**Kick-off: grape-picking robot**

Vineyard estates can't hire enough pickers for the few weeks of harvest. They want a battery-driven mobile robot that goes along a trellised row, carries one manipulator, and has a tool that cuts a bunch's stem and holds the bunch. We plan 50 a year at a build cost of USD 25,000.

**Row.** At most 850 mm long and 750 mm wide over the vehicle, at any moment of a turn, manipulator not counted. It must turn on the spot and close in on the vines without shunting. It drives at 1.3 m/s, climbs 15% and clears 80 mm stones. Estates lift it onto a trailer, so 125 kg is the limit.

**Picking.** The grip point must reach 0.8 m from the vehicle's centreline, at 0.8 to 1.2 m above ground, with the tool level and free to turn to the stem. A crate stands behind the robot at the same reach. Stems are up to 5 mm thick. An ordinary bunch weighs 0.4 kg; the rated load is 1.45 kg in the jaws.

**Power and safety.** 48 V, with four hours between charges. If power fails, the manipulator must not sink and the load must not drop. A person walking behind must be able to stop it, and one fault in the stop circuit must not leave the drives live. It works in dust, juice and light rain.

**Interfaces.** Tool flange ISO 9409-1-31.5-4-M5, for tools that estates already own. The charging dock's three contacts (presence in the middle, plus and minus on either side) stand 226, 244 and 262 mm above ground.

**Shop.** We are an ordinary small machine builder with machining, welding and sheet-metal work. Our regular suppliers offer castings, mouldings, forgings, extrusions, gears, springs, printed and formed plastics, circuit boards and surface treatment.

---

**A vehicle that can step sideways**

I start from the ground. I plan on 105 kg, so each of four wheels carries 105 × 9.81 / 4 = 257 N. Fixed wheels that skid round would be cheapest. With a 400 mm wheelbase, a 420 mm track and a grip of 0.7, turning on the spot asks 0.7 × 1030 × 0.2 = 144 N m, or 144 / 0.21 = 690 N from the tyres. Hub motors rated 10 N m on a 125 mm radius give 4 × 10 / 0.125 = 320 N, and only their short peak of 25 N m would do it. Skidding would also tear the sod, and it can't close in on the vines. So all four wheels steer by ±100°, each about an upright axis through its own centre.

The hub motors suit the hill. 15% takes 153 N, and soft ground at a tenth of the weight takes 103 N: 256 N against 320. At 690°/s they drive 1.5 m/s.

Each tyre sinks about 5 mm, so its contact is √(125² − 120²) = 35 mm long either way. Scrubbing it round takes about 0.7 × 257 × 0.023 = 4 N m. A 0.32 N m servo with a 30:1 gearbox and gears of 32 and 56 teeth is rated 14 N m at the wheel. In line above the kingpin, motor and gearbox would add 80 mm to a housing that already ends at 361, and the body's top sheet lies at 407. So the motor stands beside the kingpin, and the wheel's cable goes down the kingpin's 14 mm bore.

Four sprung legs would cost money and width. I leave them out and let the tyres give.

The frame is one 8 mm aluminium deck, laser-cut and drilled in a jig. A welded tube frame would need machining after welding to set four steering axes true. The battery hangs across the middle, between the wheels. A lead battery of 960 Wh weighs about 27 kg; the lithium iron phosphate pack weighs 9.5 kg. The 18 kg difference would bring the robot to 123 of its 125 kg.

**An arm for 0.8 m**

A three-slide gantry reaches the fruit zone but can't turn the tool to a stem behind a wire. A bought six-axis arm of this reach would take most of the cost aim. I build six axes from closed-loop steppers, planetary gearboxes and belts. Strain-wave gears would have less play, at several times the price.

The shoulder stands 62 mm out from the waist axis and 917 mm above ground. The grip point lies 264 mm ahead of the wrist's pitch axis and about 21 below it. For a bunch at 1.2 m, the wrist must be 474 mm out and 304 up from the shoulder, 563 mm away. An upper arm of 300, then a forearm of 295 set 108 to one side so that the arm folds, reach 300 + √(108² + 295²) = 614 mm.

| Joint | Asked | Rated |
|---|---|---|
| Waist, 40:1 | 7 N m on a 15% side slope | 25 |
| Shoulder, 50:1 | about 44 N m, arm level and loaded | 50 |
| Elbow, 62.5:1 | about 17 N m | 20 |
| Roll, 153:1 | 4.8 N m, load held out sideways | 5.5 |
| Pitch, 60:1 | 4.8 N m | 6 |

Of the shoulder's 44, the load takes 1.45 × 9.81 × 0.878 = 12.5 N m. The rest is my estimate of the arm's own weight, still to be weighed. The flange is rated 2 N m, and the tool sits close to its axis.

The waist turns on two taper bearings in a short housing, the shoulder between two cheeks. The upper arm is a box of two milled plates and two webs, dowelled and screwed. A casting would need a pattern and nearly the same machining, which 50 a year doesn't repay. A geared elbow motor is longer than the arm is wide, so the motor lies across the link near the shoulder, and a belt runs to a reducer in the elbow.

At the wrist, half a kilogram of motor and gearbox would add 0.5 × 9.81 × 0.61 = 3 N m at the shoulder, half its margin. I put the pitch motor behind the elbow instead, with its Tr8x2 lead screw running through the hollow roll shaft. The screw's nut pulls a belt round the wrist's pulley. At the peak of 7.5 N m the thrust is 7.5 / 0.0191 = 390 N, which a double-row bearing in the bulkhead takes. The screw's slope of 2 / (π × 7) = 0.09 is just below the 0.1 or so of a well-greased brass nut. Whether it holds while the robot shakes has to be tested; if it creeps, this motor needs a brake too. Waist, shoulder, elbow and roll have power-off brakes. The roll's holds 0.06 × 50 × 55 / 18 = 9 N m.

**Cut, then keep hold**

One servo turns two geared blades. Its 4.5 N m through 15 and 33 teeth gives about 9 N m, 4.5 for each blade, so 150 N at 30 mm from the pivot. If the blades also gripped, pad wear would decide whether they cut. So two fingers turn freely beneath them, each pulled by a spring from its own blade. They press the stem with about 29 N before the blades close. To hold 14.2 N, two pads need a friction of 14.2 / 58 = 0.245.

**Cables through the waist**

Five cables turn with the arm, through 340°. The pedestal has 220 mm between its plates: 170° over that is 770°/m, and torsion cable bears about 360. So I bond the cables side by side into a ribbon that winds between a hub under the waist pulley and a fixed tray, like a clock spring. It bends and doesn't twist. In the elbow three cables roll in U-loops; the last one crosses the wrist on its pitch axis.

**Power, and who can cut it**

Two contactors in series feed the drives, each held by its own channel of a safety relay. Three stop buttons lie in both channels. The computer stays on after a stop. The dock's strips are live only while its presence contact is made.

**What 50 a year pays for**

No injection mould pays back. The end shells and side panels are vacuum-formed ABS, the two ends from one form. Arm covers are nylon, sintered without tools. Most brackets, the skins and the module's walls are laser-cut sheet, bent where needed. Shafts and round housings are turned; plates with bearing seats are milled.

Assembly runs upward: steering heads on the deck, battery, shells, wheels, control module, pedestal, then the arm from the waist outward. The belly box comes off for the contactors, and the battery slides out sideways behind a panel.

**Check against the brief**

- Length: met, 756 mm over the bumpers. Width: met, 567 mm with wheels straight and about 670 mm with them across.
- Mass: met, 105 kg by estimate. Clearance: not shown between the wheels, 80 mm at worst with nothing spare; missed on the outside of each, where the wheel ring stands 2.5 mm beyond the tyre's flank and comes down to 120 − 91 = 29. The ring's face must come in by 3 mm. Between the wheels, the lowest point is the hub motor's inboard face. A face of 92 mm would hang 74 mm above ground with the tyre loaded; ours has 74 mm and hangs 83, or 117 − 37 = 80 where the wheel under the arm sinks 8 mm. That sink is a guess, to be measured at full load on the slope; if it is more, the face must shrink. The leg plates clear 91 and the belly 121. The tyre's valve turns with the wheel; outside the tyre's flank it would come down to 46, so it ends 1 mm within. The brakes behind the smaller face are ordered for 6 N m each, and the hill asks 153 × 0.125 / 4 = 4.8.
- Turning on the spot and closing in on the vines: met by ±100° of steering.
- Speed: met, 1.5 m/s. Slope: met on paper; soft soil to be tested.
- Reach and height, crate included: met with the tool pointing straight out, 563 of 614 mm at the worst corner; there it can turn about 30° aside. Load: open until the arm is weighed with a brake on its servo, as only 6 N m are spare at the shoulder and 0.7 at the roll; the pads' friction on wet stems is to be tested.
- 5 mm stems: to be tested. Four hours: to be tested; the pack allows 960 / 4 = 240 W on average.
- Power loss: not shown for the arm. At the motors, the shoulder's brake must hold 44 / 50 = 0.9 N m, the elbow's 17 / 62.5 = 0.3 and the waist's 7 / 40 = 0.2; their orders must say so. The grip relaxes to an estimated 6 to 12 N. An ordinary bunch then needs a pad friction of up to 3.9 / 12 = 0.33, to be tested; 1.45 kg needs 0.6 to 1.2: missed at the rated load. The flange has no brake. A power-off brake on the servo must hold the blades, so that the springs keep their 29 N, and must let go by hand if a finger is caught. At the servo's output that asks 2 × 29 × 0.038 × 15 / 33 = 1.0 N m. Where the brake sits on the servo's motor, what feeds it and how a hand frees it have to be worked out. It costs some of the shoulder's margin; whether the load turns the flange has to be tested.
- Stop from behind, and single fault: met. All three buttons are at that end, so they are hard to reach from in front. A fourth must go on the front, in both channels; its place and its lead to the rear have to be worked out.
- Dust, juice and rain: to be tested, juice above all on the gripper's greased steel gears; the pedestal's fan and its outlet slots are open. Both need a hood, and the fan a filter that leaves it enough air.
- 48 V and flange: met. Dock heights: met under load, to be tested on the dock. The strips sink about 5 mm with the tyres and reach only 6 mm either side of their middles, so on unloaded tyres they stand 5 mm high, at 231, 249 and 267. The rear shell's edge is cut back over the charging block, 2 mm clear of it.
- Cost: not costed; the parts list must be priced against the USD 25,000. Steppers, one forming tool for both ends and no moulds serve it.

Some weak spots stay open. In ruts where one wheel stands more than 18 mm off, the robot stands on three. With the arm out it then rocks onto the fourth, and could go on to tip over. That has to be worked out at full load on a 15% slope with the rut's tilt added, the arm reaching downhill to the side and to the crate behind; if it fails, track and wheelbase must grow with the deck, the track by less than 750 − 670 = 80 mm. The wrist's cable twists 105° over 200 mm, 525°/m against 360, so its clip must move back to leave 105 / 360 = 0.29 m free. The wheels' cables twist 100° over the upright 142 mm at the kingpin, 700°/m, and need 0.28 m between ties. The elbow's loops bend to between 3 and 5 diameters, where moving cable usually asks 7.5: they need a deeper groove or a cable rated for it. The thickest cables at the waist's hub and round the shoulder bend to 6.5 and 6.8 diameters, and must be rated for that. All go into the first life test with the waist's ribbon. The shoulder gearbox hangs on four M4 screws, which see 60 / (4 × 0.025) = 600 N each at peak and need a torque check. The waist pulley's dowels and the guide rail's 1 mm deep seat need one too.

The model that follows has no brake on the servo, no stop button on its front, no hoods or filter for the fan and its outlet, and no flatter wheel rings yet. All of them, the cables' changes, the pricing and the tipping sum must be done before its release.

design.py (build123d, millimetres) builds the pieces and their assembly, and ends with product, the parts list, where each made piece names the folder of its shop programs. Its other words: bodies: what moves as one, the first standing still; joins: how the copies of a body hold; joints: a tree, each at 0 in the pose drawn; couples: gears, screws, belts and cables; followers: pushed along until they touch; rolls: how it runs on the floor; springs: their two ends; cables: drawn only; order: each copy with the way it comes from, and how far; show: about six seconds of the product at work; along: threaded on before the wire is fixed; yearly: how many are made in a year; spec: the ratings, loads, sizes and flows of such a product; drives: what moves each axis; tools: tool points with their payload. Part 1 of 7:

FILE: design.py
"""Grape-picking robot: a base with four steered wheels, a control module, a pedestal and a six-axis arm with a cut-and-hold gripper."""

import math
from collections import namedtuple
from functools import cache

from build123d import *


# ---------------------------------------------------------------- sizes

# Wheels and legs
TRACK, WHEELBASE = 420, 400
TYRE_R, TYRE_HALF, RIM_R, HUB_CAP_D = 125, 38, 88, 74
BEAD_D, BEAD_HALF, VALVE_R = 165, 28, 70  # a rim of 6.5 inches
LEG_HALF, LEG_T = 22, 6
AXLE_BLOCK_X, HUB_FACE_X, HUB_FACE_D, HUB_LEAD_Z = (-97, -67), -52, 74, TYRE_R + 32  # a larger face would hang too low for stones
YOKE_Z = (255, 277)
YOKE_END, YOKE_DROP_X, YOKE_DROP_Z = -70, -44, 226
LEG_BOLTS = [(-54, 236), (-58, 266), (-82, 143), (-82, 107)]
YOKE_PINS, AXLE_BLOCK_PINS = [(-40, 267), (-64, 242)], [(-91, 135), (-73, 115)]
DOWEL_SLOT_W, DOWEL_SLOT_TRAVEL = 6.05, 0.5

# Steering
DECK_Z = (290, 298)
HEAD_TOP, HEAD_D, HEAD_PILOT_D, HEAD_BOLT_D = 361, 72, 50, 60
KINGPIN_D, KINGPIN_BORE, KINGPIN_FLANGE_TOP, KINGPIN_PILOT_D, KINGPIN_TOP = 25, 14, 284, 24, 392
KINGPIN_BEARINGS_Z = (298, 345)
GEAR_PLATE_TOP = 367
STEER_MODULE, STEER_GEAR_TEETH, STEER_PINION_TEETH = 1.5, 56, 32
STEER_TEETH_Z = (374, 384)
STEER_OFFSET = STEER_MODULE * (STEER_GEAR_TEETH + STEER_PINION_TEETH) / 2
STEER_STOP_ANGLE, STEER_WINDOW, CUP_WALL, CUP_BOTTOM = 28, 60, 2, 278.5

# Body
BODY_HALF_W, BODY_HALF_L, BODY_Z = 275, 340, (274, 410)
SHELL_HALF_W, SHELL_SEAM_Y, SHELL_DRAFT, SHELL_WALL, WALL = 257, 250, 4, 2.7, 3
DECK_CORNER = [(268, 312, 3), (259, 312, 3), (259, 298, 2), (180, 312, 50)]  # it follows the side panels and the end shells
PANEL_RIM_X, PANEL_WALL = 258, 2.5
RAIL_X, RAIL_W, RAIL_HALF_L, RAIL_TOP = 155, 40, 302, 440
BODY_POSTS = [(x, y) for x in (-RAIL_X, RAIL_X) for y in (-275, -110, 110, 275)]
POST_SPIGOT_D = 12
WINDOW_W, WINDOW_H, WINDOW_Z, WINDOW_DEPTH = 104, 56, 352, 9
SOCKETS = [(14, -6, 26), (-20, -8, 16), (22, 18, 8), (38, 6, 8)]  # x, z from the window's middle, hole
MAIN_SWITCH = (-16, 16)
SHELL_SKIRT, SHELL_BEVEL, DOCK_LAMP_Z, DOCK_LAMP_D = 14, 46, 294, 12
DOCK_LAMP_HOLE_D, DOCK_LAMP_STEM_L, DOCK_LAMP_BOND = 4.5, 5, 0.4
BASE_STOP = (-208, -300)
BODY_GROMMET, BODY_CABLE_SLOT = (-40, -222), (40, 10)
BAY_HALF, BAY_BOTTOM, BAY_CHAMFER, STEEL_T = (226, 85), 175, 25, 1.5
BELLY_HALF, BELLY_BOTTOM = (80, 228), 128
BAY_FLANGE, BELLY_GAP, BELLY_SEAL, BELLY_SEAL_LIP, BELLY_TAPE_W = 19, 2, 3, 3, 9  # the sponge seals are squeezed by a third in the gap
CHARGER_W, CHARGER_H, CHARGER_Z, CHARGER_Y = 186, 56, 249, (-333, -301)  # 5 above the dock's middle contact, as the loaded tyres sink so far
STRIP_L, STRIP_W, STRIP_T, STRIP_PITCH, STUD_X = 145, 12, 3, 18, 50

# Control module
FLOOR_TOP, MODULE_TOP, PLANK_TOP = 445, 585, 600
MODULE_HALF_W, MODULE_HALF_L, MODULE_SEAM_Y = 230, 352, 222
BAND_Z, BAND_HALF_W, FITTING_Z = (494, 533), 160, 513
CHIN_HALF_W, CHIN_Y, CHIN_CORNER_Y, CORNER_Y = 176, 282, 238, 290
SLOPE_ANGLE, CONSOLE_T, COVER_T = 25, 2, 2
DISPLAY_W, DISPLAY_H, DISPLAY_AT = 156, 82, 69
SPEAKER_X, SPEAKER_AT, SPEAKER_D = 186, 70, 38
SONAR_X, SONAR_D, SIDE_SONAR_Y, SIDE_SONAR_Z = (105, 130), 14, 12, 534
CAMERA_EARS_X, CAMERA_FACE = 53, (88, 19)
POD_ROWS = [(445, 60, 238, 44), (512, 118, 281, 74), (556, 168, 281, 98), (585, 220, 231.2, 216)]  # z; half length at the wall; x and half length outside
PLANK_X, PLANK_W, PLANK_HALF_L, PLANK_PITCH = 138, 180, 238, 31
PLANK_POSTS = [(x, y) for x in (-PLANK_X, PLANK_X) for y in (-205, 205)]
FOOT_POSTS = [(x, y) for x in (-PLANK_X, PLANK_X) for y in (-80, 50)]
BUMPER_TUBE, BUMPER_NOSE, BUMPER_R, BUMPER_ANGLE, BUMPER_LEG, BUMPER_BOLT_AT = 20, 378, 700, 12, 138, 12
FLOOR_NOSE_HALF_W = 171
VENT_L, VENT_H, VENT_Z, VENT_BOLT_X = 86, 5, 465, 52
ROOF_GAP, SEAL_SQUEEZE = 2, 0.18
SCANNER_Y = 184
BOARD_SIZE, BOARD_HOLES, BOARD_T, SPACER_L = (94, 58), (84, 48), 1.6, 10
BOARD_CORNER, BOARD_HOLE_D = 2, 3.2
STOP_PLUGS = {"Base stop": (-28, -21), "24 V": (-14, -21), "Module stop": (-2, -21), "Pedestal stop": (12, -21), "Contactors": (28, -21),
              "Safety relay": (14, 22), "Computer": (-27, 22), "Reset": (-28, 10)}
MOTION_PLUGS = {"24 V": (-28, -22), "Drivers and brakes": (-9.5, -21), "Fan": (8, -21), "Computer": (18.5, -21), "Wrist and tool": (31, -21)}

# Pedestal
PEDESTAL_Y, PEDESTAL_HALF_L, PEDESTAL_TOP, PEDESTAL_PLATE, SKIN_T = -15, 135, 840, 10, 2
PEDESTAL_FLANK = [(157, 600), (157, 618), (128, 788), (135, 822), (135, 840)]
PEDESTAL_POSTS = [(x, PEDESTAL_Y + y) for x in (-112, 112) for y in (-95, 95)]
PEDESTAL_STOP_Z, FAN_AT, FAN_D = 803, (-97, 640), 42
PEDESTAL_GROMMET, RISER_D = (15, PEDESTAL_Y), 36
HOOD_TILT, HOOD_RISE, HOOD_WALL, HOOD_WINDOW = 25, 12, 2, (60, -23, 11)

# Arm: lengths, and the angles at which it stands
SHOULDER_OUT, SHOULDER_UP, UPPER_L, ELBOW_OFFSET, FOREARM_L, FLANGE_OUT = 62, 77, 300, 108, 295, 46
WAIST_ANGLE, SHOULDER_LEAN, FOREARM_RISE, FOREARM_ROLL, WRIST_DROP, JAW_ANGLE = 168, 67, 23, 10, 18, 12

# Waist
WAIST_BEARINGS_Z, WAIST_BORE, SPINDLE_HEAD_D, WAIST_SHIM_T, WAIST_BOLT_D = (-62, -28), 18, 52, 1, 26.5
WAIST_MOTOR_X, WAIST_MOTOR_Z, WAIST_BRACKET_T, WAIST_BELT_Z = 84, -100, 5, -87
WAIST_STANDOFFS, STANDOFF_D = [(WAIST_MOTOR_X + x, y) for x in (-24, 24) for y in (-46, 46)], 12
WAIST_STOP_R, CUP_WIDTH, CUP_BORES, WAIST_WHEEL_BOSS_D = 46, 14, (54, 59), 46
GLAND_D, GLAND_L, GLAND_HEAD, GLAND_RING_D, WAIST_CABLES = 25, 8, 1.5, 13, (6, 5.5, 5, 5, 4)

# Under the waist's pulley its cables are bonded into a ribbon, which stands on edge and winds between a hub and a tray like a clock spring
RIBBON_ORDER, RIBBON_T, RIBBON_H = (0, 1, 4, 2, 3), max(WAIST_CABLES), sum(WAIST_CABLES)  # from the floor up
CABLE_HUB_D, CABLE_HUB_FLANGE_T, CABLE_HUB_BOLT_D, CABLE_HUB_GAP, CABLE_HUB_TIES, CABLE_HUB_MOUTH = 72, 14, 57, 1, (-53, -38), (-31, 20)  # ties and mouth in degrees
TRAY_R, TRAY_X, TRAY_Y, TRAY_FLOOR_Z, TRAY_FLOOR_T, TRAY_TIES, TRAY_MOUTH = 75, -24, 15, -130, 2.5, (55, 65), (32, 52)  # the centres of its round ends lie at x, +-y
TRAY_STANDOFFS, TRAY_LUG_D, TRAY_SOCKET_L, TRAY_RIB_T = [(TRAY_X + s * x, y) for x, y in ((18, 102), (57, -83)) for s in (-1, 1)], 18, 3, 3
WRAP_WALL, WRAP_PLAY, TIE_W, TIE_T, TIE_LIFT = 2, 0.4, 3.6, 1.2, 3

# Turret and upper arm; y points to the near side
TURRET_Z, TURRET_X = (7, 21), (-58, 50)
CHEEK_Y, LINK_R = (56, 70), 50
CAP_D, CAP_BOLT_D, DOME_D, ELBOW_CAP_T = 78, 66, 42, 4
RECESS_AT, RECESS_L, RECESS_H, RECESS_DEPTH = (-3, 29), 46, 12, 1
HUB_D, HUB_BOLT_D, HUB_T, HUB_FACE_Y = 70, 62, 6, 52
NEAR_PLATE_Y, FAR_PLATE_Y, BELT_COVER_Y, BELT_COVER_SEAM_X = (40, 54), (-38, -26), -54, 52
WEB_T, WEB_L, WEB_BOLT_Z, WEB_BOLTS_X = 10, 270, 44.5, (60, 170, 235)
TRUNNION_D, TRUNNION_FLOOR_Y, SHOULDER_COVER_Y = 74, 28, -192
ELBOW_MOTOR_X, ELBOW_BELT_Y = 95, -49.75
COVER_WALL, CABLE_SLOT_W = 2.5, 22
POCKET_FLOOR_Y = 50

# Elbow and forearm
BARREL_R, BARREL_Y = 48, (-24, 38)
GROOVE_D, GROOVE_FLOOR_Y, NECK_HOLES, NECK_HOLE_D = (61, 90), -10, [(x, 31) for x in (0, 9, 18)], 7
ELBOW_CABLES, COMB_X, COMB_Y, COMB_Z = (5, 5, 4), (214, 226), 46.5, (-18, -24, -30)  # to the pitch motor, the roll motor and the wrist
HOUSING_R, HOUSING_X = 55, (-124, 72)
ROLL_X, ROLL_BORE, ROLL_BRACKET_T, ROLL_BEARINGS_X, PITCH_MOTOR_X = (-20, 64), 19, 3, (-18, 55), -63
ROLL_GEAR_TEETH, ROLL_PINION_TEETH, ROLL_TEETH, ROLL_STOP_R = 55, 18, (4, 12), 22  # module 1; the teeth lie so far behind the gearbox's face
ROLL_MOTOR_Z = (ROLL_GEAR_TEETH + ROLL_PINION_TEETH) / 2
ROOT_X, BULKHEAD_X, FORK_Y, FORK_R = (79, 93), (217, 227), (24, 32), 30
FOREARM_W, FOREARM_ROWS = 94, [(73.5, 98, 30), (150, 86, 20), (FOREARM_L, 70, 10)]  # x, height, corner radius
IDLER_X, CARRIER_MIDDLE, CARRIER_X, CARRIER_HALF_W, CARRIER_ARM_Z, PITCH_BELT_Y = 100, 165, (-25, 16), 12, (14, 20), -42.75
GUIDE_X, GUIDE_Y, GUIDE_W, GUIDE_PITCH, BLOCK_AT, BLOCK_L, BLOCK_W, BLOCK_BOLTS = (95, 215), (17, 25), 12, 25, -10, 45.4, 27, 20  # a miniature guide of size 12
CLAMP_T, GUARD_TUBE, WRIST_CABLE_WAY = 3, (9, 10), 5
PIVOT_BORE, PIVOT_BUSH_BORE, PIVOT_BUSH_L, CLIP_AT, CLIP_D, CLIP_REACH = 9, 8, 8, (175, 20), 6, 7.5
SCREW_JOURNAL_L, RETAINER_T, SENSOR_STEP, LEAD_HOLE_X = 13, 2, 12, -54
WRIST_X, WRIST_HALF, GEARBOX_FACE_X = (-18, 23), (19, 28), 18
FLANGE_HUB_X, FLANGE_BEARING_X, FLANGE_HOUSING_FACE, FLANGE_SENSOR_R, FLANGE_STOP_R, FLANGE_LUG_R = 22.5, 25, 35, 22.5, 23.5, 25.7
FLANGE_D, FLANGE_L, FLANGE_RECESS_D, FLANGE_RECESS_L, FLANGE_BOLT_D = 40, 6, 20, 4, 31.5  # ISO 9409-1-31.5-4-M5

# How far each belt's motor or idler slides either way in its slots; home magnets
WAIST_TAKE_UP, ELBOW_TAKE_UP, IDLER_TAKE_UP = 2.5, 1.5, 1.5
MAGNET_D, MAGNET_T, SENSOR_NUT_T = 4, 2, 2.5

# Gripper
TOOL_DECK, TOOL_T, TOOL_L, TOOL_HALF_W, TOOL_HEAD_L, TOOL_HEAD_TOP, TOOL_HEAD_HALF_W = -24, 4, 194, 37, 52, 36, 31
FINGER_X, FINGER_T, FINGER_GEAR_T, BLADE_ARM_T, FINGER_BORE, FINGER_PLAY = 180, 6, 9, 4, 12.02, 0.05
BLADE_T, BLADE_X, BLADE_EDGE_Y, BLADE_BACK_Y, BLADE_BEVEL, HEEL_W, HEEL_Y = 1.8, (17, 50), -17, 5, 25, 5, -27
PAD_T, PAD_DEPTH, PAD_X, JAW_Y, SPLINE_PLAY = 5, 3, (19, 57), -13.5, 0.03
DRIVE_PIN_R, ANCHOR_AT, ARM_ANCHOR_X, ANCHOR_D, ANCHOR_NECK_D, ANCHOR_L = 11, (22, 16), 57, 4, 2.8, 12
JAW_SPRING_WIRE, JAW_SPRING_D, JAW_SPRING_COILS, JAW_SPRING_FREE = 1.2, 8, 16, 34.5
SPLINE_L, PINION_COLLAR, BRIDGE_SIZE, BRIDGE_LEG = 5.6, 0.5, (19, 37, 21), 8
FINGER_TEETH, SERVO_TEETH = 33, 15  # module 1
FINGER_Y = FINGER_TEETH / 2
SERVO_X = FINGER_X - (FINGER_TEETH + SERVO_TEETH) / 2
BLADE_BOLTS, FINGER_BOLTS = [(28, 0), (44, 0)], [(-10, 0), (10, 0)]

# Bought drives, by catalogue: square side, lengths of motor, brake and encoder, gearbox, pilot, shaft, tapped holes
Motor = namedtuple("Motor", "side length brake encoder gear_d gear_l pilot shaft shaft_l screw circle")
STEER_MOTOR = Motor(57, 36, 0, 8, 52, 36, 28, 10, 24, 4, 40)
WAIST_MOTOR = Motor(57, 56, 20, 12, 56, 50, 32, 12, 30, 4, 45)  # NEMA 23
SHOULDER_MOTOR = Motor(57, 76, 24, 12, 60, 104, 40, 14, 36, 4, 50)  # NEMA 23
ELBOW_MOTOR = Motor(42, 48, 18, 9, 0, 0, 22, 5, 25, 3, 31 * math.sqrt(2))  # NEMA 17
ROLL_MOTOR = Motor(28, 31, 14, 10, 28, 33, 14, 6, 17, 3, 22)  # NEMA 11
PITCH_MOTOR = Motor(42, 48, 0, 9, 0, 0, 22, 8, 296, 3, 31 * math.sqrt(2))  # NEMA 17 with a Tr8x2 lead screw, which locks itself; its end is turned to 5, with a thread M5 x 0.5
FLANGE_MOTOR = Motor(35, 28, 0, 10, 32, 36, 18, 8, 19, 3, 26)  # NEMA 14, with its driver on its back
Key = namedtuple("Key", "width length seat way")  # DIN 6885 A: depths in the shaft and in the hub
STEER_KEY, ROLL_KEY, WRIST_KEY, FLANGE_KEY = Key(5, 20, 3, 2.3), Key(3, 10, 1.8, 1.4), Key(4, 10, 2.5, 1.8), Key(3, 12, 1.8, 1.4)
SHAFT_KEYS = {10: Key(3, 16, 1.8, 1.4), 12: Key(4, 16, 2.5, 1.8), 14: Key(5, 22, 3, 2.3)}
SHAFT_FLAT = 0.5
Pulley = namedtuple("Pulley", "teeth pitch width bore key flat flanged", defaults=(None, 0, True))  # one pulley of each pair has no flanges, so that its belt slides on
WAIST_WHEEL, WAIST_PINION = Pulley(72, 5, 15, 0, flanged=False), Pulley(18, 5, 15, 12, SHAFT_KEYS[12])
ELBOW_WHEEL, ELBOW_PINION = Pulley(40, 3, 9, 8, flat=SHAFT_FLAT, flanged=False), Pulley(16, 3, 9, 5, flat=SHAFT_FLAT)
WRIST_WHEEL, IDLER_WHEEL = Pulley(24, 5, 9, 12, WRIST_KEY), Pulley(24, 5, 9, 10.1, flanged=False)
BELT_CORD, BELT_BACK, BELT_TOOTH = {3: 0.38, 5: 0.57}, {3: 1.2, 5: 1.7}, (3.1, 2.15)  # HTD 3M and 5M: pitch line over the pulley, thickness of the back; a groove for a 5M tooth
B6005, B6805, B6814, B6901, B6906, B30_5, B32007 = (25, 47, 12), (25, 37, 7), (70, 90, 10), (12, 24, 6), (30, 47, 9), (5, 14, 7), (35, 62, 18)
B6700, B6800, CROSSED_ROLLER = (10, 15, 4), (10, 19, 5), (20, 36, 8)
HOUSING_FIT, SHAFT_FIT, PIN_FIT = 0.015, 0.012, 0.02  # M7 and m5 at the bearings; a dowel is so much tight in one piece and free in the other

# Bought electrical units: length, width, height
CORNER_DRIVE, BASE_CONTROLLER, CONTACTOR, FUSE_BOX = (126, 76, 35), (120, 80, 30), (64, 50, 72), (70, 36, 32)
COMPUTER, NETWORK_SWITCH, RADIO, CONVERTER = (180, 130, 55), (96, 70, 26), (90, 60, 24), (130, 48, 36)
STEPPER_DRIVER, TOOL_REGULATOR, SAFETY_RELAY, PRECHARGE, CHARGE_DIODE = (76, 26, 68), (36, 24, 12), (90, 24, 40), (40, 24, 22), (44, 24, 22)
PRECHARGE_RELAY = (30, 24, 28)

# ---------------------------------------------------------------- where each link stands

HOME, HALF_TURN, TURNED_OVER = Location(), Rot(0, 0, 180), Rot(180, 0, 0)
ALONG_X, ALONG_Y = Rot(0, 90, 0), Rot(-90, 0, 0)
CORNERS = [Pos(s * TRACK / 2, e * WHEELBASE / 2, 0) * (HOME if s > 0 else HALF_TURN) for e in (-1, 1) for s in (1, -1)]
WAIST = Pos(0, PEDESTAL_Y, PEDESTAL_TOP)
TURRET = WAIST * Rot(0, 0, WAIST_ANGLE)
SHOULDER = Pos(SHOULDER_OUT, 0, SHOULDER_UP)
UPPER = TURRET * SHOULDER * Rot(0, -90 - SHOULDER_LEAN, 0)
ELBOW = UPPER * Pos(UPPER_L, 0, 0) * Rot(0, 90 + SHOULDER_LEAN - FOREARM_RISE, 0)
ROLL = Pos(0, 0, ELBOW_OFFSET)
FOREARM = ELBOW * ROLL * Rot(FOREARM_ROLL, 0, 0)
WRIST = FOREARM * Pos(FOREARM_L, 0, 0) * Rot(0, WRIST_DROP, 0)
TOOL = WRIST * Pos(FLANGE_OUT, 0, 0)
WRIST_PITCH_R = WRIST_WHEEL.teeth * WRIST_WHEEL.pitch / math.tau
CARRIER = FOREARM * Pos(CARRIER_MIDDLE + math.radians(WRIST_DROP) * WRIST_PITCH_R, 0, 0)
NEAR_FINGER, FAR_FINGER = (TOOL * Pos(FINGER_X, s * FINGER_Y, TOOL_DECK) * Rot(0, 0, s * JAW_ANGLE) for s in (1, -1))
SLOPE = Pos(0, -MODULE_HALF_L, BAND_Z[1]) * Rot(SLOPE_ANGLE, 0, 0)
BOTH_ENDS = [HOME, HALF_TURN]

# ---------------------------------------------------------------- features

PITCH = {3: 0.5, 4: 0.7, 5: 0.8, 6: 1, 8: 1.25}
CLEARANCE = {2.9: 3.4, 3: 3.4, 3.9: 4.5, 4: 4.5, 5: 5.5, 6: 6.6, 8: 9}
CAP_HEAD = {2.9: 5.5, 3: 5.5, 3.9: 7.5, 4: 7, 5: 8.5, 6: 10, 8: 13}
CAP, BUTTON, SUNK, GRUB, TAPPING = "ISO4762", "ISO7380", "ISO10642", "ISO4026", "TAPPING"
CUT, DOWN, UP = Mode.SUBTRACT, (Align.CENTER, Align.CENTER, Align.MAX), (Align.CENTER, Align.CENTER, Align.MIN)
FACING = {"+X": ALONG_X, "-X": Rot(0, -90, 0), "+Y": ALONG_Y, "-Y": Rot(90, 0, 0), "+Z": HOME, "-Z": Rot(180, 0, 0)}
Screws = namedtuple("Screws", "name kind d length places frames body", defaults=([HOME], "base"))  # metric screws and locknuts are set with thread locker
Dowels = namedtuple("Dowels", "name d length sunk places frames body kind", defaults=([HOME], "base", "ISO2338"))  # each is pressed so deep into the face that its place lies on
CLINCH_HOLE, GROMMET_T = 5.4, 2  # for a self-clinching nut M4; a grommet's wall


def level(z):
    return Plane.XY.offset(z)


def side(y):
    """Sketches in x and z, and extrudes toward -y."""
    return Plane.XZ.offset(-y)


def across(x):
    return Plane.YZ.offset(x)


def on(face, at, points=((0, 0),)):
    """Places on the face that looks this way, each given by its two other coordinates."""
    k = "XYZ".index(face[1])
    return [Pos(*p[:k], at, *p[k:2]) * FACING[face] for p in points]


def ring(d, count, start=45, at=(0, 0)):
    turns = [math.radians(start + 360 * k / count) for k in range(count)]
    return [(at[0] + d / 2 * math.cos(t), at[1] + d / 2 * math.sin(t)) for t in turns]


def four(x, y, at=(0, 0)):
    return [(at[0] + a * x, at[1] + b * y) for a in (-1, 1) for b in (-1, 1)]


def mirrored(*half):
    """A whole outline from its half at +x."""
    return [*half, *((-p[0], *p[1:]) for p in reversed(half))]


def outline(*corners, mode=Mode.ADD):
    """A polygon in the open sketch. A third number rounds that corner, or chamfers it if negative."""
    runs = []
    for k, (x, y, *size) in enumerate(corners):
        p = Vector(x, y)
        a, b = ((Vector(*corners[j % len(corners)][:2]) - p).normalized() for j in (k - 1, k + 1))
        half, r = math.radians(a.get_angle(b)) / 2, size[0] if size else 0
        back = r / math.tan(half) if r > 0 else -r
        middle = [p + (a + b).normalized() * (r / math.sin(half) - r)] if r > 0 else []
        runs.append([p + a * back, *middle, p + b * back] if r else [p])
    edges = []
    for run, after in zip(runs, runs[1:] + runs[:1]):
        if len(run) > 1:
            edges.append(Edge.make_three_point_arc(*run) if len(run) == 3 else Edge.make_line(*run))
        if (run[-1] - after[0]).length > 1e-6:
            edges.append(Edge.make_line(run[-1], after[0]))
    face = Face(Wire(edges))
    add(face if face.normal_at().Z > 0 else -face, mode=mode)


def discs(points, d, mode=Mode.ADD):
    with Locations(*points):
        Circle(d / 2, mode=mode)


def panel(x0, x1, y0, y1, r=0, mode=Mode.ADD):
    """A rectangle in the open sketch, by its edges."""
    outline(*((x, y, r) for x, y in ((x0, y0), (x1, y0), (x1, y1), (x0, y1))), mode=mode)


def block(x0, x1, y0, y1, z0, z1, mode=Mode.ADD):
    with Locations(((x0 + x1) / 2, (y0 + y1) / 2, (z0 + z1) / 2)):
        Box(abs(x1 - x0), abs(y1 - y0), abs(z1 - z0), mode=mode)


def turned(axis, *section, at=(0, 0, 0), mode=Mode.ADD):
    """Revolves a section of (diameter, place along the axis, radius or -chamfer)."""
    along, out = {"X": ((1, 0, 0), (0, 1, 0)), "Y": ((0, 1, 0), (1, 0, 0)), "Z": ((0, 0, 1), (1, 0, 0))}[axis]
    with BuildSketch(Plane(at, x_dir=out, z_dir=Vector(out).cross(Vector(along)))) as half:
        outline(*((d / 2, *rest) for d, *rest in section))
    revolve(half.sketch, Axis(at, along), mode=mode)


def sleeve(axis, inner, outer, start, end, lead=0, **more):
    turned(axis, (inner, start), (outer, start, -lead), (outer, end, -lead), (inner, end), **more)


def boss(places, d, height):
    with Locations(*places):
        Cylinder(d / 2, height, align=UP)


def bore(places, d, depth, lead=0):
    """Holes down from these places, with a lead-in chamfer."""
    with Locations(*places):
        Cylinder(d / 2, depth, align=DOWN, mode=CUT)
        if lead:
            Cone(d / 2, d / 2 + lead, lead, align=DOWN, mode=CUT)


def tapped(places, d, depth, through=False):
    bore(places, d, depth)
    if not through:
        bore(places, d - PITCH[d], depth + 3 * PITCH[d])


def seats(screws, frames):
    return [f * p for f in frames for p in screws.places]


def some_of(screws, share):
    """One of several equal shares of a set."""
    (k, of), count = share, len(screws.places)
    return screws._replace(places=screws.places[k * count // of:(k + 1) * count // of])


def pass_holes(screws, frames=(HOME,), room=0):
    """Clearance holes for a set of screws, with their countersinks, and counterbores as deep as room."""
    places, hole, head = seats(screws, frames), CLEARANCE[screws.d], 2.24 * screws.d
    bore(places, hole, screws.length, (head - hole) / 2 if screws.kind == SUNK else 0)
    if room:
        bore([p * Pos(0, 0, room) for p in places], CAP_HEAD[screws.d] + 1, room)


def tap_holes(screws, frames=(HOME,), through=0):
    """Tapped holes for a set of screws; through: how far past their tips an open hole is cut."""
    if screws.kind == TAPPING:
        bore(seats(screws, frames), round(0.78 * screws.d, 1), screws.length + 1.5)
    else:
        tapped(seats(screws, frames), screws.d, screws.length + (through or math.ceil(2 * PITCH[screws.d])), through)


def tight(dowels):
    return round(dowels.d - PIN_FIT, 2)


def free(dowels):
    return round(dowels.d + PIN_FIT, 2)


def reamed(places, d, depth, through):
    bore(places, d, depth)
    if not through:
        bore(places, round(d) - 0.2, depth + 1)


def dowel_seats(dowels, frames=(HOME,), through=False):
    reamed(seats(dowels, frames), tight(dowels), dowels.sunk, through)


def dowel_holes(dowels, through=0):
    """In the piece that slides onto the dowels; through: its thickness, if the holes are open."""
    reamed([p * TURNED_OVER for p in dowels.places], free(dowels), through or dowels.length - dowels.sunk + 0.5, through)


def both_sides(y, points):
    return on("+Y", y, points) + on("-Y", -y, points)


def slots(places, width, travel, depth):
    """Slots down from these places, along the x of each."""
    with BuildSketch(*map(Plane, places)) as plan:
        SlotCenterToCenter(2 * travel, width)
    extrude(plan.sketch, -depth, mode=CUT)


def clinch_holes(screws, frames=(HOME,)):
    bore(seats(screws, frames), CLINCH_HOLE, screws.length)


def magnet_pocket(place):
    bore([place], MAGNET_D + 0.1, MAGNET_T)


def involute(module, teeth, backlash=0.1):
    """A spur gear's outline in the open sketch, with a tooth on +x."""
    pitch_r, pressure = module * teeth / 2, math.radians(20)
    base, root, tip = pitch_r * math.cos(pressure), pitch_r - 1.25 * module, pitch_r + module
    rolled = lambda a: math.tan(a) - a
    half = lambda r: (math.pi * module / 2 - backlash) / (2 * pitch_r) + rolled(pressure) - rolled(math.acos(min(base / r, 1)))
    spot = lambda r, t: Vector(r * math.cos(t), r * math.sin(t))
    low, edges = max(root, base), []
    flank = (low, (2 * low + tip) / 3, tip)
    for k in range(teeth):
        t, step = math.tau * k / teeth, math.tau / teeth
        edges += [Edge.make_three_point_arc(*(spot(r, t + s * half(r)) for r in flank)) for s in (-1, 1)]
        edges += [Edge.make_line(spot(root, t + s * half(low)), spot(low, t + s * half(low))) for s in (-1, 1) if low > root]
        edges.append(Edge.make_three_point_arc(*(spot(tip, t + s * half(tip)) for s in (-1, 0, 1))))
        edges.append(Edge.make_three_point_arc(spot(root, t + half(low)), spot(root, t + step / 2), spot(root, t + step - half(low))))
    face = Face(Wire(edges))
    add(face if face.normal_at().Z > 0 else -face)


def folded(path, t, r):
    """The section of a bent sheet in the open sketch: path is one face, and the metal lies to its left."""
    points = [Vector(*p) for p in path]
    ways = [(b - a).normalized() for a, b in zip(points, points[1:])]
    left = [Vector(-w.Y, w.X) for w in ways]
    this, other = [], []
    for k, p in enumerate(points):
        a, b = left[max(k - 1, 0)], left[min(k, len(left) - 1)]
        q, turn = p + (a + b) * (t / (1 + a.dot(b))), a.cross(b).Z
        radii = (0, 0) if abs(turn) < 1e-9 else (r + t, r) if turn > 0 else (r, r + t)
        this.append((p.X, p.Y, radii[0]))
        other.append((q.X, q.Y, radii[1]))
    outline(*this, *reversed(other))


def faceted(plane, corners, t, r):
    """A strip bent to the left at each corner (x, y, low, high) of its outer face; low and high: its edges there, along the plane's normal."""
    points = [plane.from_local_coords(c[:2]) for c in corners]
    ways = [(b - a).normalized() for a, b in zip(points, points[1:])]
    turns = [0, *(a.get_angle(b) for a, b in zip(ways, ways[1:])), 0]
    for k, way in enumerate(ways):
        left = plane.z_dir.cross(way)
        start, end = ([points[j] + way * (s * (r + t) * math.tan(math.radians(turns[j] / 2))) + plane.z_dir * h for h in corners[j][2:]] for j, s in ((k, 1), (k + 1, -1)))
        extrude(Face(Wire.make_polygon(start + end[::-1])), t, left)
        if turns[k + 1]:
            revolve(Face(Wire.make_polygon(end + [p + left * t for p in end[::-1]])), Axis(end[0] + left * (r + t), plane.z_dir), turns[k + 1])


def keyway(plane, shaft, key, length):
    with BuildSketch(plane) as slot:
        panel(0, shaft / 2 + key.way, -key.width / 2, key.width / 2)
    extrude(slot.sketch, length, mode=CUT)


def key_seat(floor, key):
    """Up from the place where the key lies."""
    with BuildSketch(Plane(floor)) as seat:
        SlotOverall(key.length, key.width)
    extrude(seat.sketch, key.width, mode=CUT)


def servo_spline(play=0):
    """The corners of the usual servo spline of 25 teeth, 5.9 over their tips."""
    return [p for pair in zip(ring(5.9 + play, 25, 0), ring(5.3 + play, 25, 7.2)) for p in pair]


def ears(size, places):
    """Where the two screws of an electrical unit bear."""
    return [p * Pos(s * (size[0] / 2 + 5), 0, 2) for p in places for s in (-1, 1)]


def housing_seat(bearing):
    return bearing[1] - HOUSING_FIT


def shaft_seat(bearing):
    return bearing[0] + (SHAFT_FIT if bearing[0] > 10 else SHAFT_FIT / 2)


def motor_holes(motor, at=(0, 0)):
    return ring(motor.circle, 4, at=at)


# ---------------------------------------------------------------- bought parts


@cache
def make_screw(kind, d, length):
    key = {2.9: 2.5, 3: 2, 3.9: 3, 4: 2.5, 5: 3, 6: 4, 8: 5}[d] * (0.75 if kind == GRUB else 1)
    shank = [(0, -length), (d, -length, -0.1 * d)]
    head, top = {CAP: ([(d, 0), (CAP_HEAD[d], 0), (CAP_HEAD[d], d, -0.08 * d)], d),
                 BUTTON: ([(d, 0), (min(1.9 * d, 10.5), 0), (min(1.9 * d, 10.5), 0.15 * d), (1.3 * d, 0.55 * d, 0.5 * d)], 0.55 * d),
                 SUNK: ([(d, -0.62 * d), (2.24 * d, 0)], 0), GRUB: ([(d, 0)], 0),
                 TAPPING: ([(d, 0), (CAP_HEAD[d], 0), (CAP_HEAD[d], 0.8 * d, 0.4 * d)], 0.8 * d)}[kind]
    with BuildPart() as screw:
        turned("Z", *shank, *head, (0, top))
        with BuildSketch(level(top)):
            RegularPolygon(key / 2, 6, major_radius=False)
        extrude(amount=-0.4 * d, mode=CUT)
    return screw.part


@cache
def make_nut(d, flats, height):
    with BuildPart() as nut:
        with BuildSketch():
            RegularPolygon(flats / 2, 6, major_radius=False)
            Circle(d / 2, mode=CUT)
        extrude(amount=height)
    return nut.part


@cache
def make_clinch_nut():
    """M4; its body stands on the sheet."""
    with BuildPart() as nut:
        turned("Z", (4, -0.9), (CLINCH_HOLE, -0.9), (CLINCH_HOLE, 0), (7.9, 0), (7.9, 2), (4, 2))
    return nut.part


@cache
def make_key(key):
    with BuildPart() as part:
        with BuildSketch():
            SlotOverall(key.length, key.width)
        extrude(amount=key.width)
    return part.part


@cache
def make_ring(inner, outer, height, lead=0):
    with BuildPart() as part:
        sleeve("Z", inner, outer, 0, height, lead)
    return part.part


def make_inner_ring(bearing):
    d, outside, width = bearing
    return make_ring(d, round(d + 0.317 * (outside - d), 1), width)


def make_outer_ring(bearing):
    d, outside, width = bearing
    return make_ring(round(d + 0.317 * (outside - d), 1) + 0.2, outside, width, 0.3)


@cache
def make_locknut():
    """KM5, M25 x 1.5."""
    with BuildPart() as nut:
        sleeve("Z", 25, 38, 0, 7, 1)
        with PolarLocations(19, 4):
            Box(4, 5, 7, align=UP, mode=CUT)
    return nut.part


@cache
def make_v_ring(shaft, section, height):
    """Form A, at its fitted width."""
    outside = shaft + 2 * section
    with BuildPart() as seal:
        turned("Z", (shaft - 0.6, 0), (outside, 0), (outside, 0.55 * height), (shaft + section, 0.65 * height), (outside + 1, 0.85 * height), (outside + 1, height), (outside - 2, height), (shaft - 0.6, 0.78 * height))
    return seal.part


@cache
def make_taper_cup():
    with BuildPart() as cup:
        turned("Z", (CUP_BORES[0], 0), (B32007[1], 0, -1), (B32007[1], CUP_WIDTH, -0.3), (CUP_BORES[1], CUP_WIDTH))
    return cup.part


@cache
def make_taper_cone():
    """With its rollers and cage."""
    (d, _, width), (small, large) = B32007, CUP_BORES
    with BuildPart() as cone:
        turned("Z", (d, 0), (d + 8, 0), (d + 8, 1), (small, 1), (large - 0.2, CUP_WIDTH), (large - 0.2, width - 2), (d + 13, width - 2), (d + 13, width), (d, width))
    return cone.part


@cache
def make_stator(m):
    with BuildPart() as stator:
        with BuildSketch(level(-m.gear_l)):
            panel(-m.side / 2, m.side / 2, -m.side / 2, m.side / 2, -4)
        extrude(amount=-m.length)
        if not m.gear_l:
            boss([HOME], m.pilot, 2)
            bore([Pos(0, 0, 2)], m.shaft + 0.1, 8)
            bore(on("+Z", 0, motor_holes(m)), m.screw, 6)
        sleeve("Z", 0, 0.6 * m.side + 1, -m.gear_l - m.length + 5, -m.gear_l - 5, mode=CUT)
        bore([Pos(0, 0, -m.gear_l)], 5.1, m.length)
    return stator.part


@cache
def make_rotor(m):
    front = -m.gear_l
    with BuildPart() as rotor:
        sleeve("Z", 0, 5, front - m.length - m.brake - 3, front)
        sleeve("Z", 0, 0.6 * m.side, front - m.length + 5.1, front - 5.1)
        if m.gear_l:
            sleeve("Z", 0, 5, front, -13)
        else:
            sleeve("Z", 0, m.shaft, -5.1, m.shaft_l)
        if m is ELBOW_MOTOR:
            block(-m.shaft, SHAFT_FLAT - m.shaft / 2, -m.shaft, m.shaft, 10, m.shaft_l, CUT)
        if m is PITCH_MOTOR:
            sleeve("Z", B30_5[0], m.shaft + 1, m.shaft_l - SCREW_JOURNAL_L, m.shaft_l, mode=CUT)
    return rotor.part


@cache
def make_brake(m):
    front = -m.gear_l - m.length
    with BuildPart() as brake:
        sleeve("Z", 5.1, m.side - 3, front - m.brake, front, 1)
    return brake.part


@cache
def make_encoder(m):
    front = -m.gear_l - m.length - m.brake
    with BuildPart() as encoder:
        with BuildSketch(level(front)):
            RectangleRounded(m.side - 4, m.side - 4, 6)
        extrude(amount=-m.encoder)
        if m is FLANGE_MOTOR:  # the socket for supply and CAN looks forward along the motor's side
            block(0, m.side / 2 + 5.5, -5, 5, front - m.encoder + 1, front - 1)
        bore([Pos(0, 0, front)], 5.1, 4)
    return encoder.part


@cache
def make_gearbox(m):
    with BuildPart() as gearbox:
        turned("Z", (5.1, -m.gear_l), (m.gear_d, -m.gear_l), (m.gear_d, 0, -0.5), (m.pilot, 0), (m.pilot, 2), (m.shaft + 0.1, 2), (m.shaft + 0.1, -9),
               (m.gear_d - 9, -9), (m.gear_d - 9, -m.gear_l + 5), (5.1, -m.gear_l + 5))
        bore(on("+Z", 0, motor_holes(m)), m.screw, 8)
    return gearbox.part


def shaft_end(shaft, start, end, key=None):
    """A gearbox's shaft along z, with its key at +x or, on small ones, a flat at -x."""
    sleeve("Z", 0, shaft, start, end, 0.3)
    if key := key or SHAFT_KEYS.get(shaft):
        block(0, shaft / 2 - key.seat + key.width, -key.width / 2, key.width / 2, end - 1 - key.length, end - 1)
    else:
        block(-shaft, SHAFT_FLAT - shaft / 2, -shaft, shaft, end - 13, end, CUT)


@cache
def make_output(m):
    """The planet carrier with its shaft and three planets."""
    room = m.gear_d - 9
    with BuildPart() as output:
        shaft_end(m.shaft, -10, m.shaft_l, FLANGE_KEY if m is FLANGE_MOTOR else None)
        sleeve("Z", 0, room - 0.4, -12, -9.1)
        boss(on("-Z", -12, ring(room / 2 + 2.5, 3)), room / 2 - 3.5, m.gear_l - 18)
    return output.part


@cache
def make_pulley(p, hub=0, hub_l=0):
    """A timing pulley; its belt lies from z = 0 to its width, and its hub above."""
    d, flange = p.teeth * p.pitch / math.pi - 2 * BELT_CORD[p.pitch], 1
    with BuildPart() as pulley:
        with BuildSketch(level(-0.25 - flange)):
            Circle(d / 2)
            discs(ring(d - 0.15 * p.pitch, p.teeth, 180 / p.teeth), 0.6 * p.pitch, CUT)
        extrude(amount=p.width + 0.5 + 2 * flange)
        if p.flanged:
            sleeve("Z", 0, d + p.pitch, -0.25 - flange, -0.25)
            sleeve("Z", 0, d + p.pitch, p.width + 0.25, p.width + 0.25 + flange)
        if hub:
            sleeve("Z", 0, hub, p.width, p.width + hub_l)
        bore([Pos(0, 0, 40)], p.bore or WAIST_BORE, 50)
        if p.key:
            keyway(level(-2), p.bore, p.key, 30)
        if p.flat:
            block(-p.bore / 2, p.flat - p.bore / 2, -p.bore / 2, p.bore / 2, -0.25 - flange, p.width + 0.25 + flange)
        if (p.key or p.flat) and not hub:
            bore(on("-X", -40, [(0, p.width / 2)]), 3, 40)
    return pulley.part


@cache
def make_belt(a, b, span):
    """Round pulley a at the origin and pulley b at x = span. Its teeth are left off"""
    with BuildPart() as belt:
        with BuildSketch():
            for grow, mode in ((BELT_BACK[a.pitch], Mode.ADD), (0, CUT)):
                r, q = (p.teeth * p.pitch / math.tau - BELT_CORD[p.pitch] + grow for p in (a, b))
                c = (r - q) / span
                s = math.sqrt(1 - c * c)
                with BuildLine():
                    ThreePointArc((r * c, r * s), (-r, 0), (r * c, -r * s))
                    Line((r * c, -r * s), (span + q * c, -q * s))
                    ThreePointArc((span + q * c, -q * s), (span + q, 0), (span + q * c, q * s))
                    Line((span + q * c, q * s), (r * c, r * s))
                make_face(mode=mode)
        extrude(amount=a.width)
    return belt.part

@cache
def make_unit(size, fins=True):
    """A cased electrical unit with two ears, and a row of keyed sockets on top."""
    length, width, height = size
    with BuildPart() as unit:
        with BuildSketch():
            RectangleRounded(length, width, 2)
        extrude(amount=height - 4)
        with BuildSketch():
            RectangleRounded(length + 20, width - 8, 3)
            discs([(s * (length / 2 + 5), 0) for s in (-1, 1)], 4.5 if height > 20 else 3.4, CUT)
        extrude(amount=2)
        with Locations((0, -width / 2 + 6, height - 4)), GridLocations(length / 3.2, 1, 3, 1):
            Box(length / 4, 8, 4, align=UP)
        if fins:
            with Locations((0, 6, height - 4)), GridLocations(length / 9, 1, 8, 1):
                Box(2, width - 16, 4, align=UP)
    return unit.part


@cache
def make_stop_button():
    """For a 22 mm hole; the panel's face is at z = 0."""
    with BuildPart() as button:
        turned("Z", (0, -42), (21, -42), (21, -16), (22, -16), (22, 0), (27, 0), (27, 3), (20, 3), (20, 8), (29, 8), (29, 18, 5), (0, 18))
    return button.part


@cache
def make_fitting(d, rim, depth, dish=0, square=False):
    """A panel fitting with a shank of d and a round or square bezel; the panel's face is at z = 0."""
    with BuildPart() as fitting:
        turned("Z", (0, -depth), (d, -depth, -0.5), (d, 0), (rim, 0), (rim, 1.5, -0.5), (0.8 * d, 1.5), (0.8 * d, 1 - dish), (0, 1 - dish))
        if square:
            with BuildSketch():
                RectangleRounded(rim + 2, rim + 2, 2)
                Circle(d / 2, mode=CUT)
            extrude(amount=1)
    return fitting.part


@cache
def make_oblong_grommet(length, width, wall):
    with BuildPart() as grommet:
        for z, height, rim in ((-wall - 1.5, 1.5, 6), (-wall, wall, 2 * GROMMET_T), (0, 1.5, 8)):
            with BuildSketch(level(z)):
                SlotOverall(length + rim, width + rim)
                SlotOverall(length, width, mode=CUT)
            extrude(amount=height)
    return grommet.part


@cache
def make_grommet(d, wall):
    groove = d + 2 * GROMMET_T
    with BuildPart() as grommet:
        turned("Z", (d, -wall - 1.5, 1), (d + 8, -wall - 1.5), (d + 8, -wall), (groove, -wall), (groove, 0), (d + 8, 0), (d + 8, 1.5), (d, 1.5, 1))
    return grommet.part


@cache
def make_home_sensor():
    with BuildPart() as sensor:
        turned("Z", (0, 0), (5, 0, -0.3), (5, 19), (4, 19), (4, 20), (0, 20))
    return sensor.part


# ---------------------------------------------------------------- corners: origin on the floor under the kingpin, +x outboard

STEER_MOTOR_AT = Pos(-STEER_OFFSET, 0, HEAD_TOP)
STEER_PINION_AT = Pos(-STEER_OFFSET, 0, 0) * Rot(0, 0, 180 / STEER_PINION_TEETH)
STEER_KEY_AT = Pos(KINGPIN_D / 2 - STEER_KEY.seat, 0, 370) * ALONG_X
PINION_GRUB_Z, READ_HEAD_HOLES = 371, [(-5, 30), (5, 30)]
HEAD_SCREWS = Screws("Head screw", BUTTON, 5, 16, on("-Z", DECK_Z[0], ring(HEAD_BOLT_D, 4)), CORNERS)
GEAR_PLATE_SCREWS = Screws("Gear plate screw", SUNK, 5, 16, on("+Z", GEAR_PLATE_TOP, ring(HEAD_BOLT_D, 4)[2:]), CORNERS)
STEER_STOP_SCREWS = Screws("Steering stop screw", CAP, 6, 16, on("+Z", GEAR_PLATE_TOP, mirrored(*ring(HEAD_BOLT_D, 1, STEER_STOP_ANGLE))), CORNERS)  # the gear's pin meets their heads at 103 degrees
STEER_STOP_PINS = Dowels("Steering stop pin", 6, 16, 10, on("-Z", STEER_TEETH_Z[0], [(0, -HEAD_BOLT_D / 2)]), CORNERS, "leg")
CUP_SCREWS = Screws("Motor cup screw", BUTTON, 3, 8, on("-Z", DECK_Z[0] - CUP_WALL, [(-STEER_OFFSET, s * (STEER_WINDOW / 2 + 7)) for s in (-1, 1)]), CORNERS)
STEER_MOTOR_SCREWS = Screws("Steering motor screw", SUNK, 4, 12, on("+Z", GEAR_PLATE_TOP, motor_holes(STEER_MOTOR, (-STEER_OFFSET, 0))), CORNERS)
READ_HEAD_SCREWS = Screws("Read head screw", SUNK, 3, 10, on("+Z", GEAR_PLATE_TOP + 5, READ_HEAD_HOLES), CORNERS)
PINION_GRUBS = Screws("Pinion set screw", GRUB, 4, 6, on("-X", -STEER_MOTOR.shaft / 2 - 6, [(0, PINION_GRUB_Z)]), [c * STEER_PINION_AT for c in CORNERS], "steering pinion")
YOKE_SCREWS = Screws("Yoke screw", CAP, 6, 20, on("-Z", YOKE_Z[0] + 9, ring(46, 4)), CORNERS, "leg")
LEG_SCREWS = Screws("Leg screw", BUTTON, 6, 16, both_sides(LEG_HALF + LEG_T, LEG_BOLTS), CORNERS, "leg")
YOKE_DOWELS = Dowels("Yoke dowel", 6, 14, 8, both_sides(LEG_HALF, YOKE_PINS), CORNERS, "leg")
AXLE_BLOCK_DOWELS = Dowels("Axle block dowel", 6, 14, 8, both_sides(LEG_HALF, AXLE_BLOCK_PINS), CORNERS, "leg")
LEG_DOWEL_HOLES = [YOKE_PINS[0], AXLE_BLOCK_PINS[0]]
LEG_DOWEL_SLOTS = [Pos(x, LEG_T / 2, z) * Rot(0, -math.degrees(math.atan2(z - hole_z, x - hole_x)), 0) * FACING["+Y"] for (hole_x, hole_z), (x, z) in (YOKE_PINS, AXLE_BLOCK_PINS)]


def make_steering_housing():
    seat, shoulder = housing_seat(B6005), KINGPIN_BEARINGS_Z[1] + B6005[2]
    with BuildPart() as housing:
        turned("Z", (seat, DECK_Z[1], -0.5), (HEAD_D, DECK_Z[1], -0.5), (HEAD_D, HEAD_TOP, -0.5), (HEAD_PILOT_D - 0.05, HEAD_TOP), (HEAD_PILOT_D - 0.05, HEAD_TOP + 3, -0.5),
               (B6005[1] - 6, HEAD_TOP + 3), (B6005[1] - 6, shoulder), (seat, shoulder))
        tap_holes(HEAD_SCREWS)
        tap_holes(GEAR_PLATE_SCREWS)
        tap_holes(STEER_STOP_SCREWS)
    return housing.part


def bearing_spacer(bearing, places):
    d, seat, width = bearing
    with BuildPart() as spacer:
        sleeve("Z", seat - 5, seat - 0.1, 0, places[1] - places[0] - width, 0.5)
    return spacer.part


def bearing_sleeve(bearing, places, outside):
    """Between the inner rings, and faced to the outer spacer's length: the nut's force passes through it, not through the balls."""
    d, seat, width = bearing
    with BuildPart() as part:
        sleeve("Z", d + 0.1, outside, 0, places[1] - places[0] - width, 0.3)
    return part.part


def make_kingpin_sleeve():
    return bearing_sleeve(B6005, KINGPIN_BEARINGS_Z, 31)


def make_steering_spacer():
    return bearing_spacer(B6005, KINGPIN_BEARINGS_Z)


def make_kingpin():
    flange, thread = YOKE_Z[1], STEER_TEETH_Z[1]
    with BuildPart() as pin:
        turned("Z", (KINGPIN_BORE, flange - 3), (KINGPIN_PILOT_D - 0.05, flange - 3, -0.5), (KINGPIN_PILOT_D - 0.05, flange), (60, flange, -0.5), (60, KINGPIN_FLANGE_TOP, -0.5),
               (30, KINGPIN_FLANGE_TOP), (30, DECK_Z[1]), (KINGPIN_D, DECK_Z[1]), (KINGPIN_D, thread - 2.65), (22.5, thread - 2.65), (22.5, thread), (KINGPIN_D, thread),
               (KINGPIN_D, KINGPIN_TOP, -1), (KINGPIN_BORE, KINGPIN_TOP))  # M25 x 1.5 for a KM5 locknut
        tap_holes(YOKE_SCREWS, through=2)
        key_seat(STEER_KEY_AT, STEER_KEY)
    return pin.part


def make_gear_plate():
    with BuildPart() as plate:
        with BuildSketch(level(HEAD_TOP)):
            panel(-STEER_OFFSET - 29, HEAD_D / 2 + 1, -HEAD_D / 2 - 1, HEAD_D / 2 + 1, 28)
        extrude(amount=GEAR_PLATE_TOP - HEAD_TOP)
        bore(on("+Z", GEAR_PLATE_TOP), HEAD_PILOT_D, 6)
        bore(on("+Z", GEAR_PLATE_TOP, [(-STEER_OFFSET, 0)]), STEER_MOTOR.pilot + 0.05, 6)
        pass_holes(GEAR_PLATE_SCREWS)
        pass_holes(STEER_STOP_SCREWS)
        pass_holes(STEER_MOTOR_SCREWS)
        tap_holes(READ_HEAD_SCREWS, through=2)
    return plate.part


def make_steering_gear():
    foot = KINGPIN_BEARINGS_Z[1] + B6005[2]
    with BuildPart() as gear:
        with BuildSketch(level(STEER_TEETH_Z[0])):
            involute(STEER_MODULE, STEER_GEAR_TEETH)
        extrude(amount=STEER_TEETH_Z[1] - STEER_TEETH_Z[0])
        turned("Z", (0, foot), (32, foot), (32, foot + 1), (38, foot + 1, -0.5), (38, STEER_TEETH_Z[0]), (0, STEER_TEETH_Z[0]))
        bore(on("-Z", foot), KINGPIN_D + 0.02, 30, 0.5)
        keyway(level(foot), KINGPIN_D, STEER_KEY, 30)
        dowel_seats(STEER_STOP_PINS, through=True)
    return gear.part


def make_steering_pinion():
    foot = GEAR_PLATE_TOP + 0.5
    with BuildPart() as pinion:
        with BuildSketch(level(STEER_TEETH_Z[0])):
            involute(STEER_MODULE, STEER_PINION_TEETH)
        extrude(amount=STEER_TEETH_Z[1] - STEER_TEETH_Z[0])
        turned("Z", (0, foot), (22, foot, -0.5), (22, STEER_TEETH_Z[0]), (0, STEER_TEETH_Z[0]))
        bore(on("-Z", foot), STEER_MOTOR.shaft + 0.02, 20, 0.5)
        keyway(level(foot), STEER_MOTOR.shaft, SHAFT_KEYS[STEER_MOTOR.shaft], 20)
        tap_holes(PINION_GRUBS, through=2)
    return pinion.part


def make_read_head():
    with BuildPart() as head:
        block(-10, 10, 24, 36, GEAR_PLATE_TOP, GEAR_PLATE_TOP + 5)
        pass_holes(READ_HEAD_SCREWS)
    return head.part


def make_motor_cup():
    """Shuts the deck's window under a steering motor; bedded in sealant."""
    with BuildPart() as cup:
        with BuildSketch(level(CUP_BOTTOM)), Locations((-STEER_OFFSET, 0)):
            RectangleRounded(STEER_WINDOW + 2 * CUP_WALL, STEER_WINDOW + 2 * CUP_WALL, 6)
        extrude(amount=DECK_Z[0] - CUP_BOTTOM)
        with BuildSketch(level(DECK_Z[0])), Locations((-STEER_OFFSET, 0)):
            RectangleRounded(STEER_WINDOW + 2 * CUP_WALL, STEER_WINDOW + 24, 10)
        extrude(amount=-CUP_WALL)
        with BuildSketch(level(CUP_BOTTOM + CUP_WALL)), Locations((-STEER_OFFSET, 0)):
            RectangleRounded(STEER_WINDOW, STEER_WINDOW, 4)
        extrude(amount=DECK_Z[0] - CUP_BOTTOM, mode=CUT)
        pass_holes(CUP_SCREWS)
    return cup.part


def make_yoke():
    with BuildPart() as yoke:
        with BuildSketch(level(YOKE_Z[0])) as plan:
            Circle(32)
            panel(YOKE_END, 0, -LEG_HALF, LEG_HALF)
            fillet([v for v in plan.vertices() if YOKE_END < v.X < 0], 8)
        extrude(amount=YOKE_Z[1] - YOKE_Z[0])
        block(YOKE_END, YOKE_DROP_X, -LEG_HALF, LEG_HALF, YOKE_DROP_Z, YOKE_Z[0])
        with BuildSketch(level(YOKE_DROP_Z)):  # the wheel's cable rises here
            panel(YOKE_END - 10, 7.5, -7.5, 7.5, 7.5)
        extrude(amount=60, mode=CUT)
        bore(on("+Z", YOKE_Z[1]), KINGPIN_PILOT_D, 3.5)
        pass_holes(YOKE_SCREWS, room=9)
        tap_holes(LEG_SCREWS, through=6)
        dowel_seats(YOKE_DOWELS)
    return yoke.part


def make_leg_plate():
    """Of each pair of dowels, one stands in a reamed hole and the other in a slot that points at that hole."""
    with BuildPart() as plate:
        with BuildSketch(side(LEG_T / 2)):
            outline((-98, 96, 6), (-66, 96, 6), (-66, 166, 30), (-42, 230, 20), (-36, 256, 6), (-30, 262, 3), (-30, 276, 3), (-71, 276, 5), (-72, 242, 30), (-98, 162, 40))
            discs(LEG_BOLTS, CLEARANCE[6], CUT)
            discs(LEG_DOWEL_HOLES, free(YOKE_DOWELS), CUT)
        extrude(amount=LEG_T)
        slots(LEG_DOWEL_SLOTS, DOWEL_SLOT_W, DOWEL_SLOT_TRAVEL, LEG_T)
    return plate.part


def make_axle_block():
    with BuildPart() as part:
        with BuildSketch(across(AXLE_BLOCK_X[0])), Locations((0, TYRE_R)):
            Rectangle(2 * LEG_HALF, 56)
            RectangleRounded(12.1, 17, 3.5, mode=CUT)  # for the axle's flats
        extrude(amount=AXLE_BLOCK_X[1] - AXLE_BLOCK_X[0])
        tap_holes(LEG_SCREWS)
        dowel_seats(AXLE_BLOCK_DOWELS)
    return part.part


def make_hub_stator():
    """The hub motor's axle, brake and windings."""
    inner, outer = AXLE_BLOCK_X
    with BuildPart() as stator:
        turned("X", (0, inner - 10), (16, inner - 10, -1), (16, outer), (26, outer), (26, HUB_FACE_X), (HUB_FACE_D, HUB_FACE_X, 1), (HUB_FACE_D, -32), (25, -32), (25, -22), (150, -22), (150, 22), (25, 22), (25, 29), (0, 29))
        for s in (-1, 1):
            block(inner - 11, outer, s * 6, s * 9, -9, 9, CUT)
        boss(on("-X", HUB_FACE_X, ring(54, 4)), 9, 5)
    return stator.part
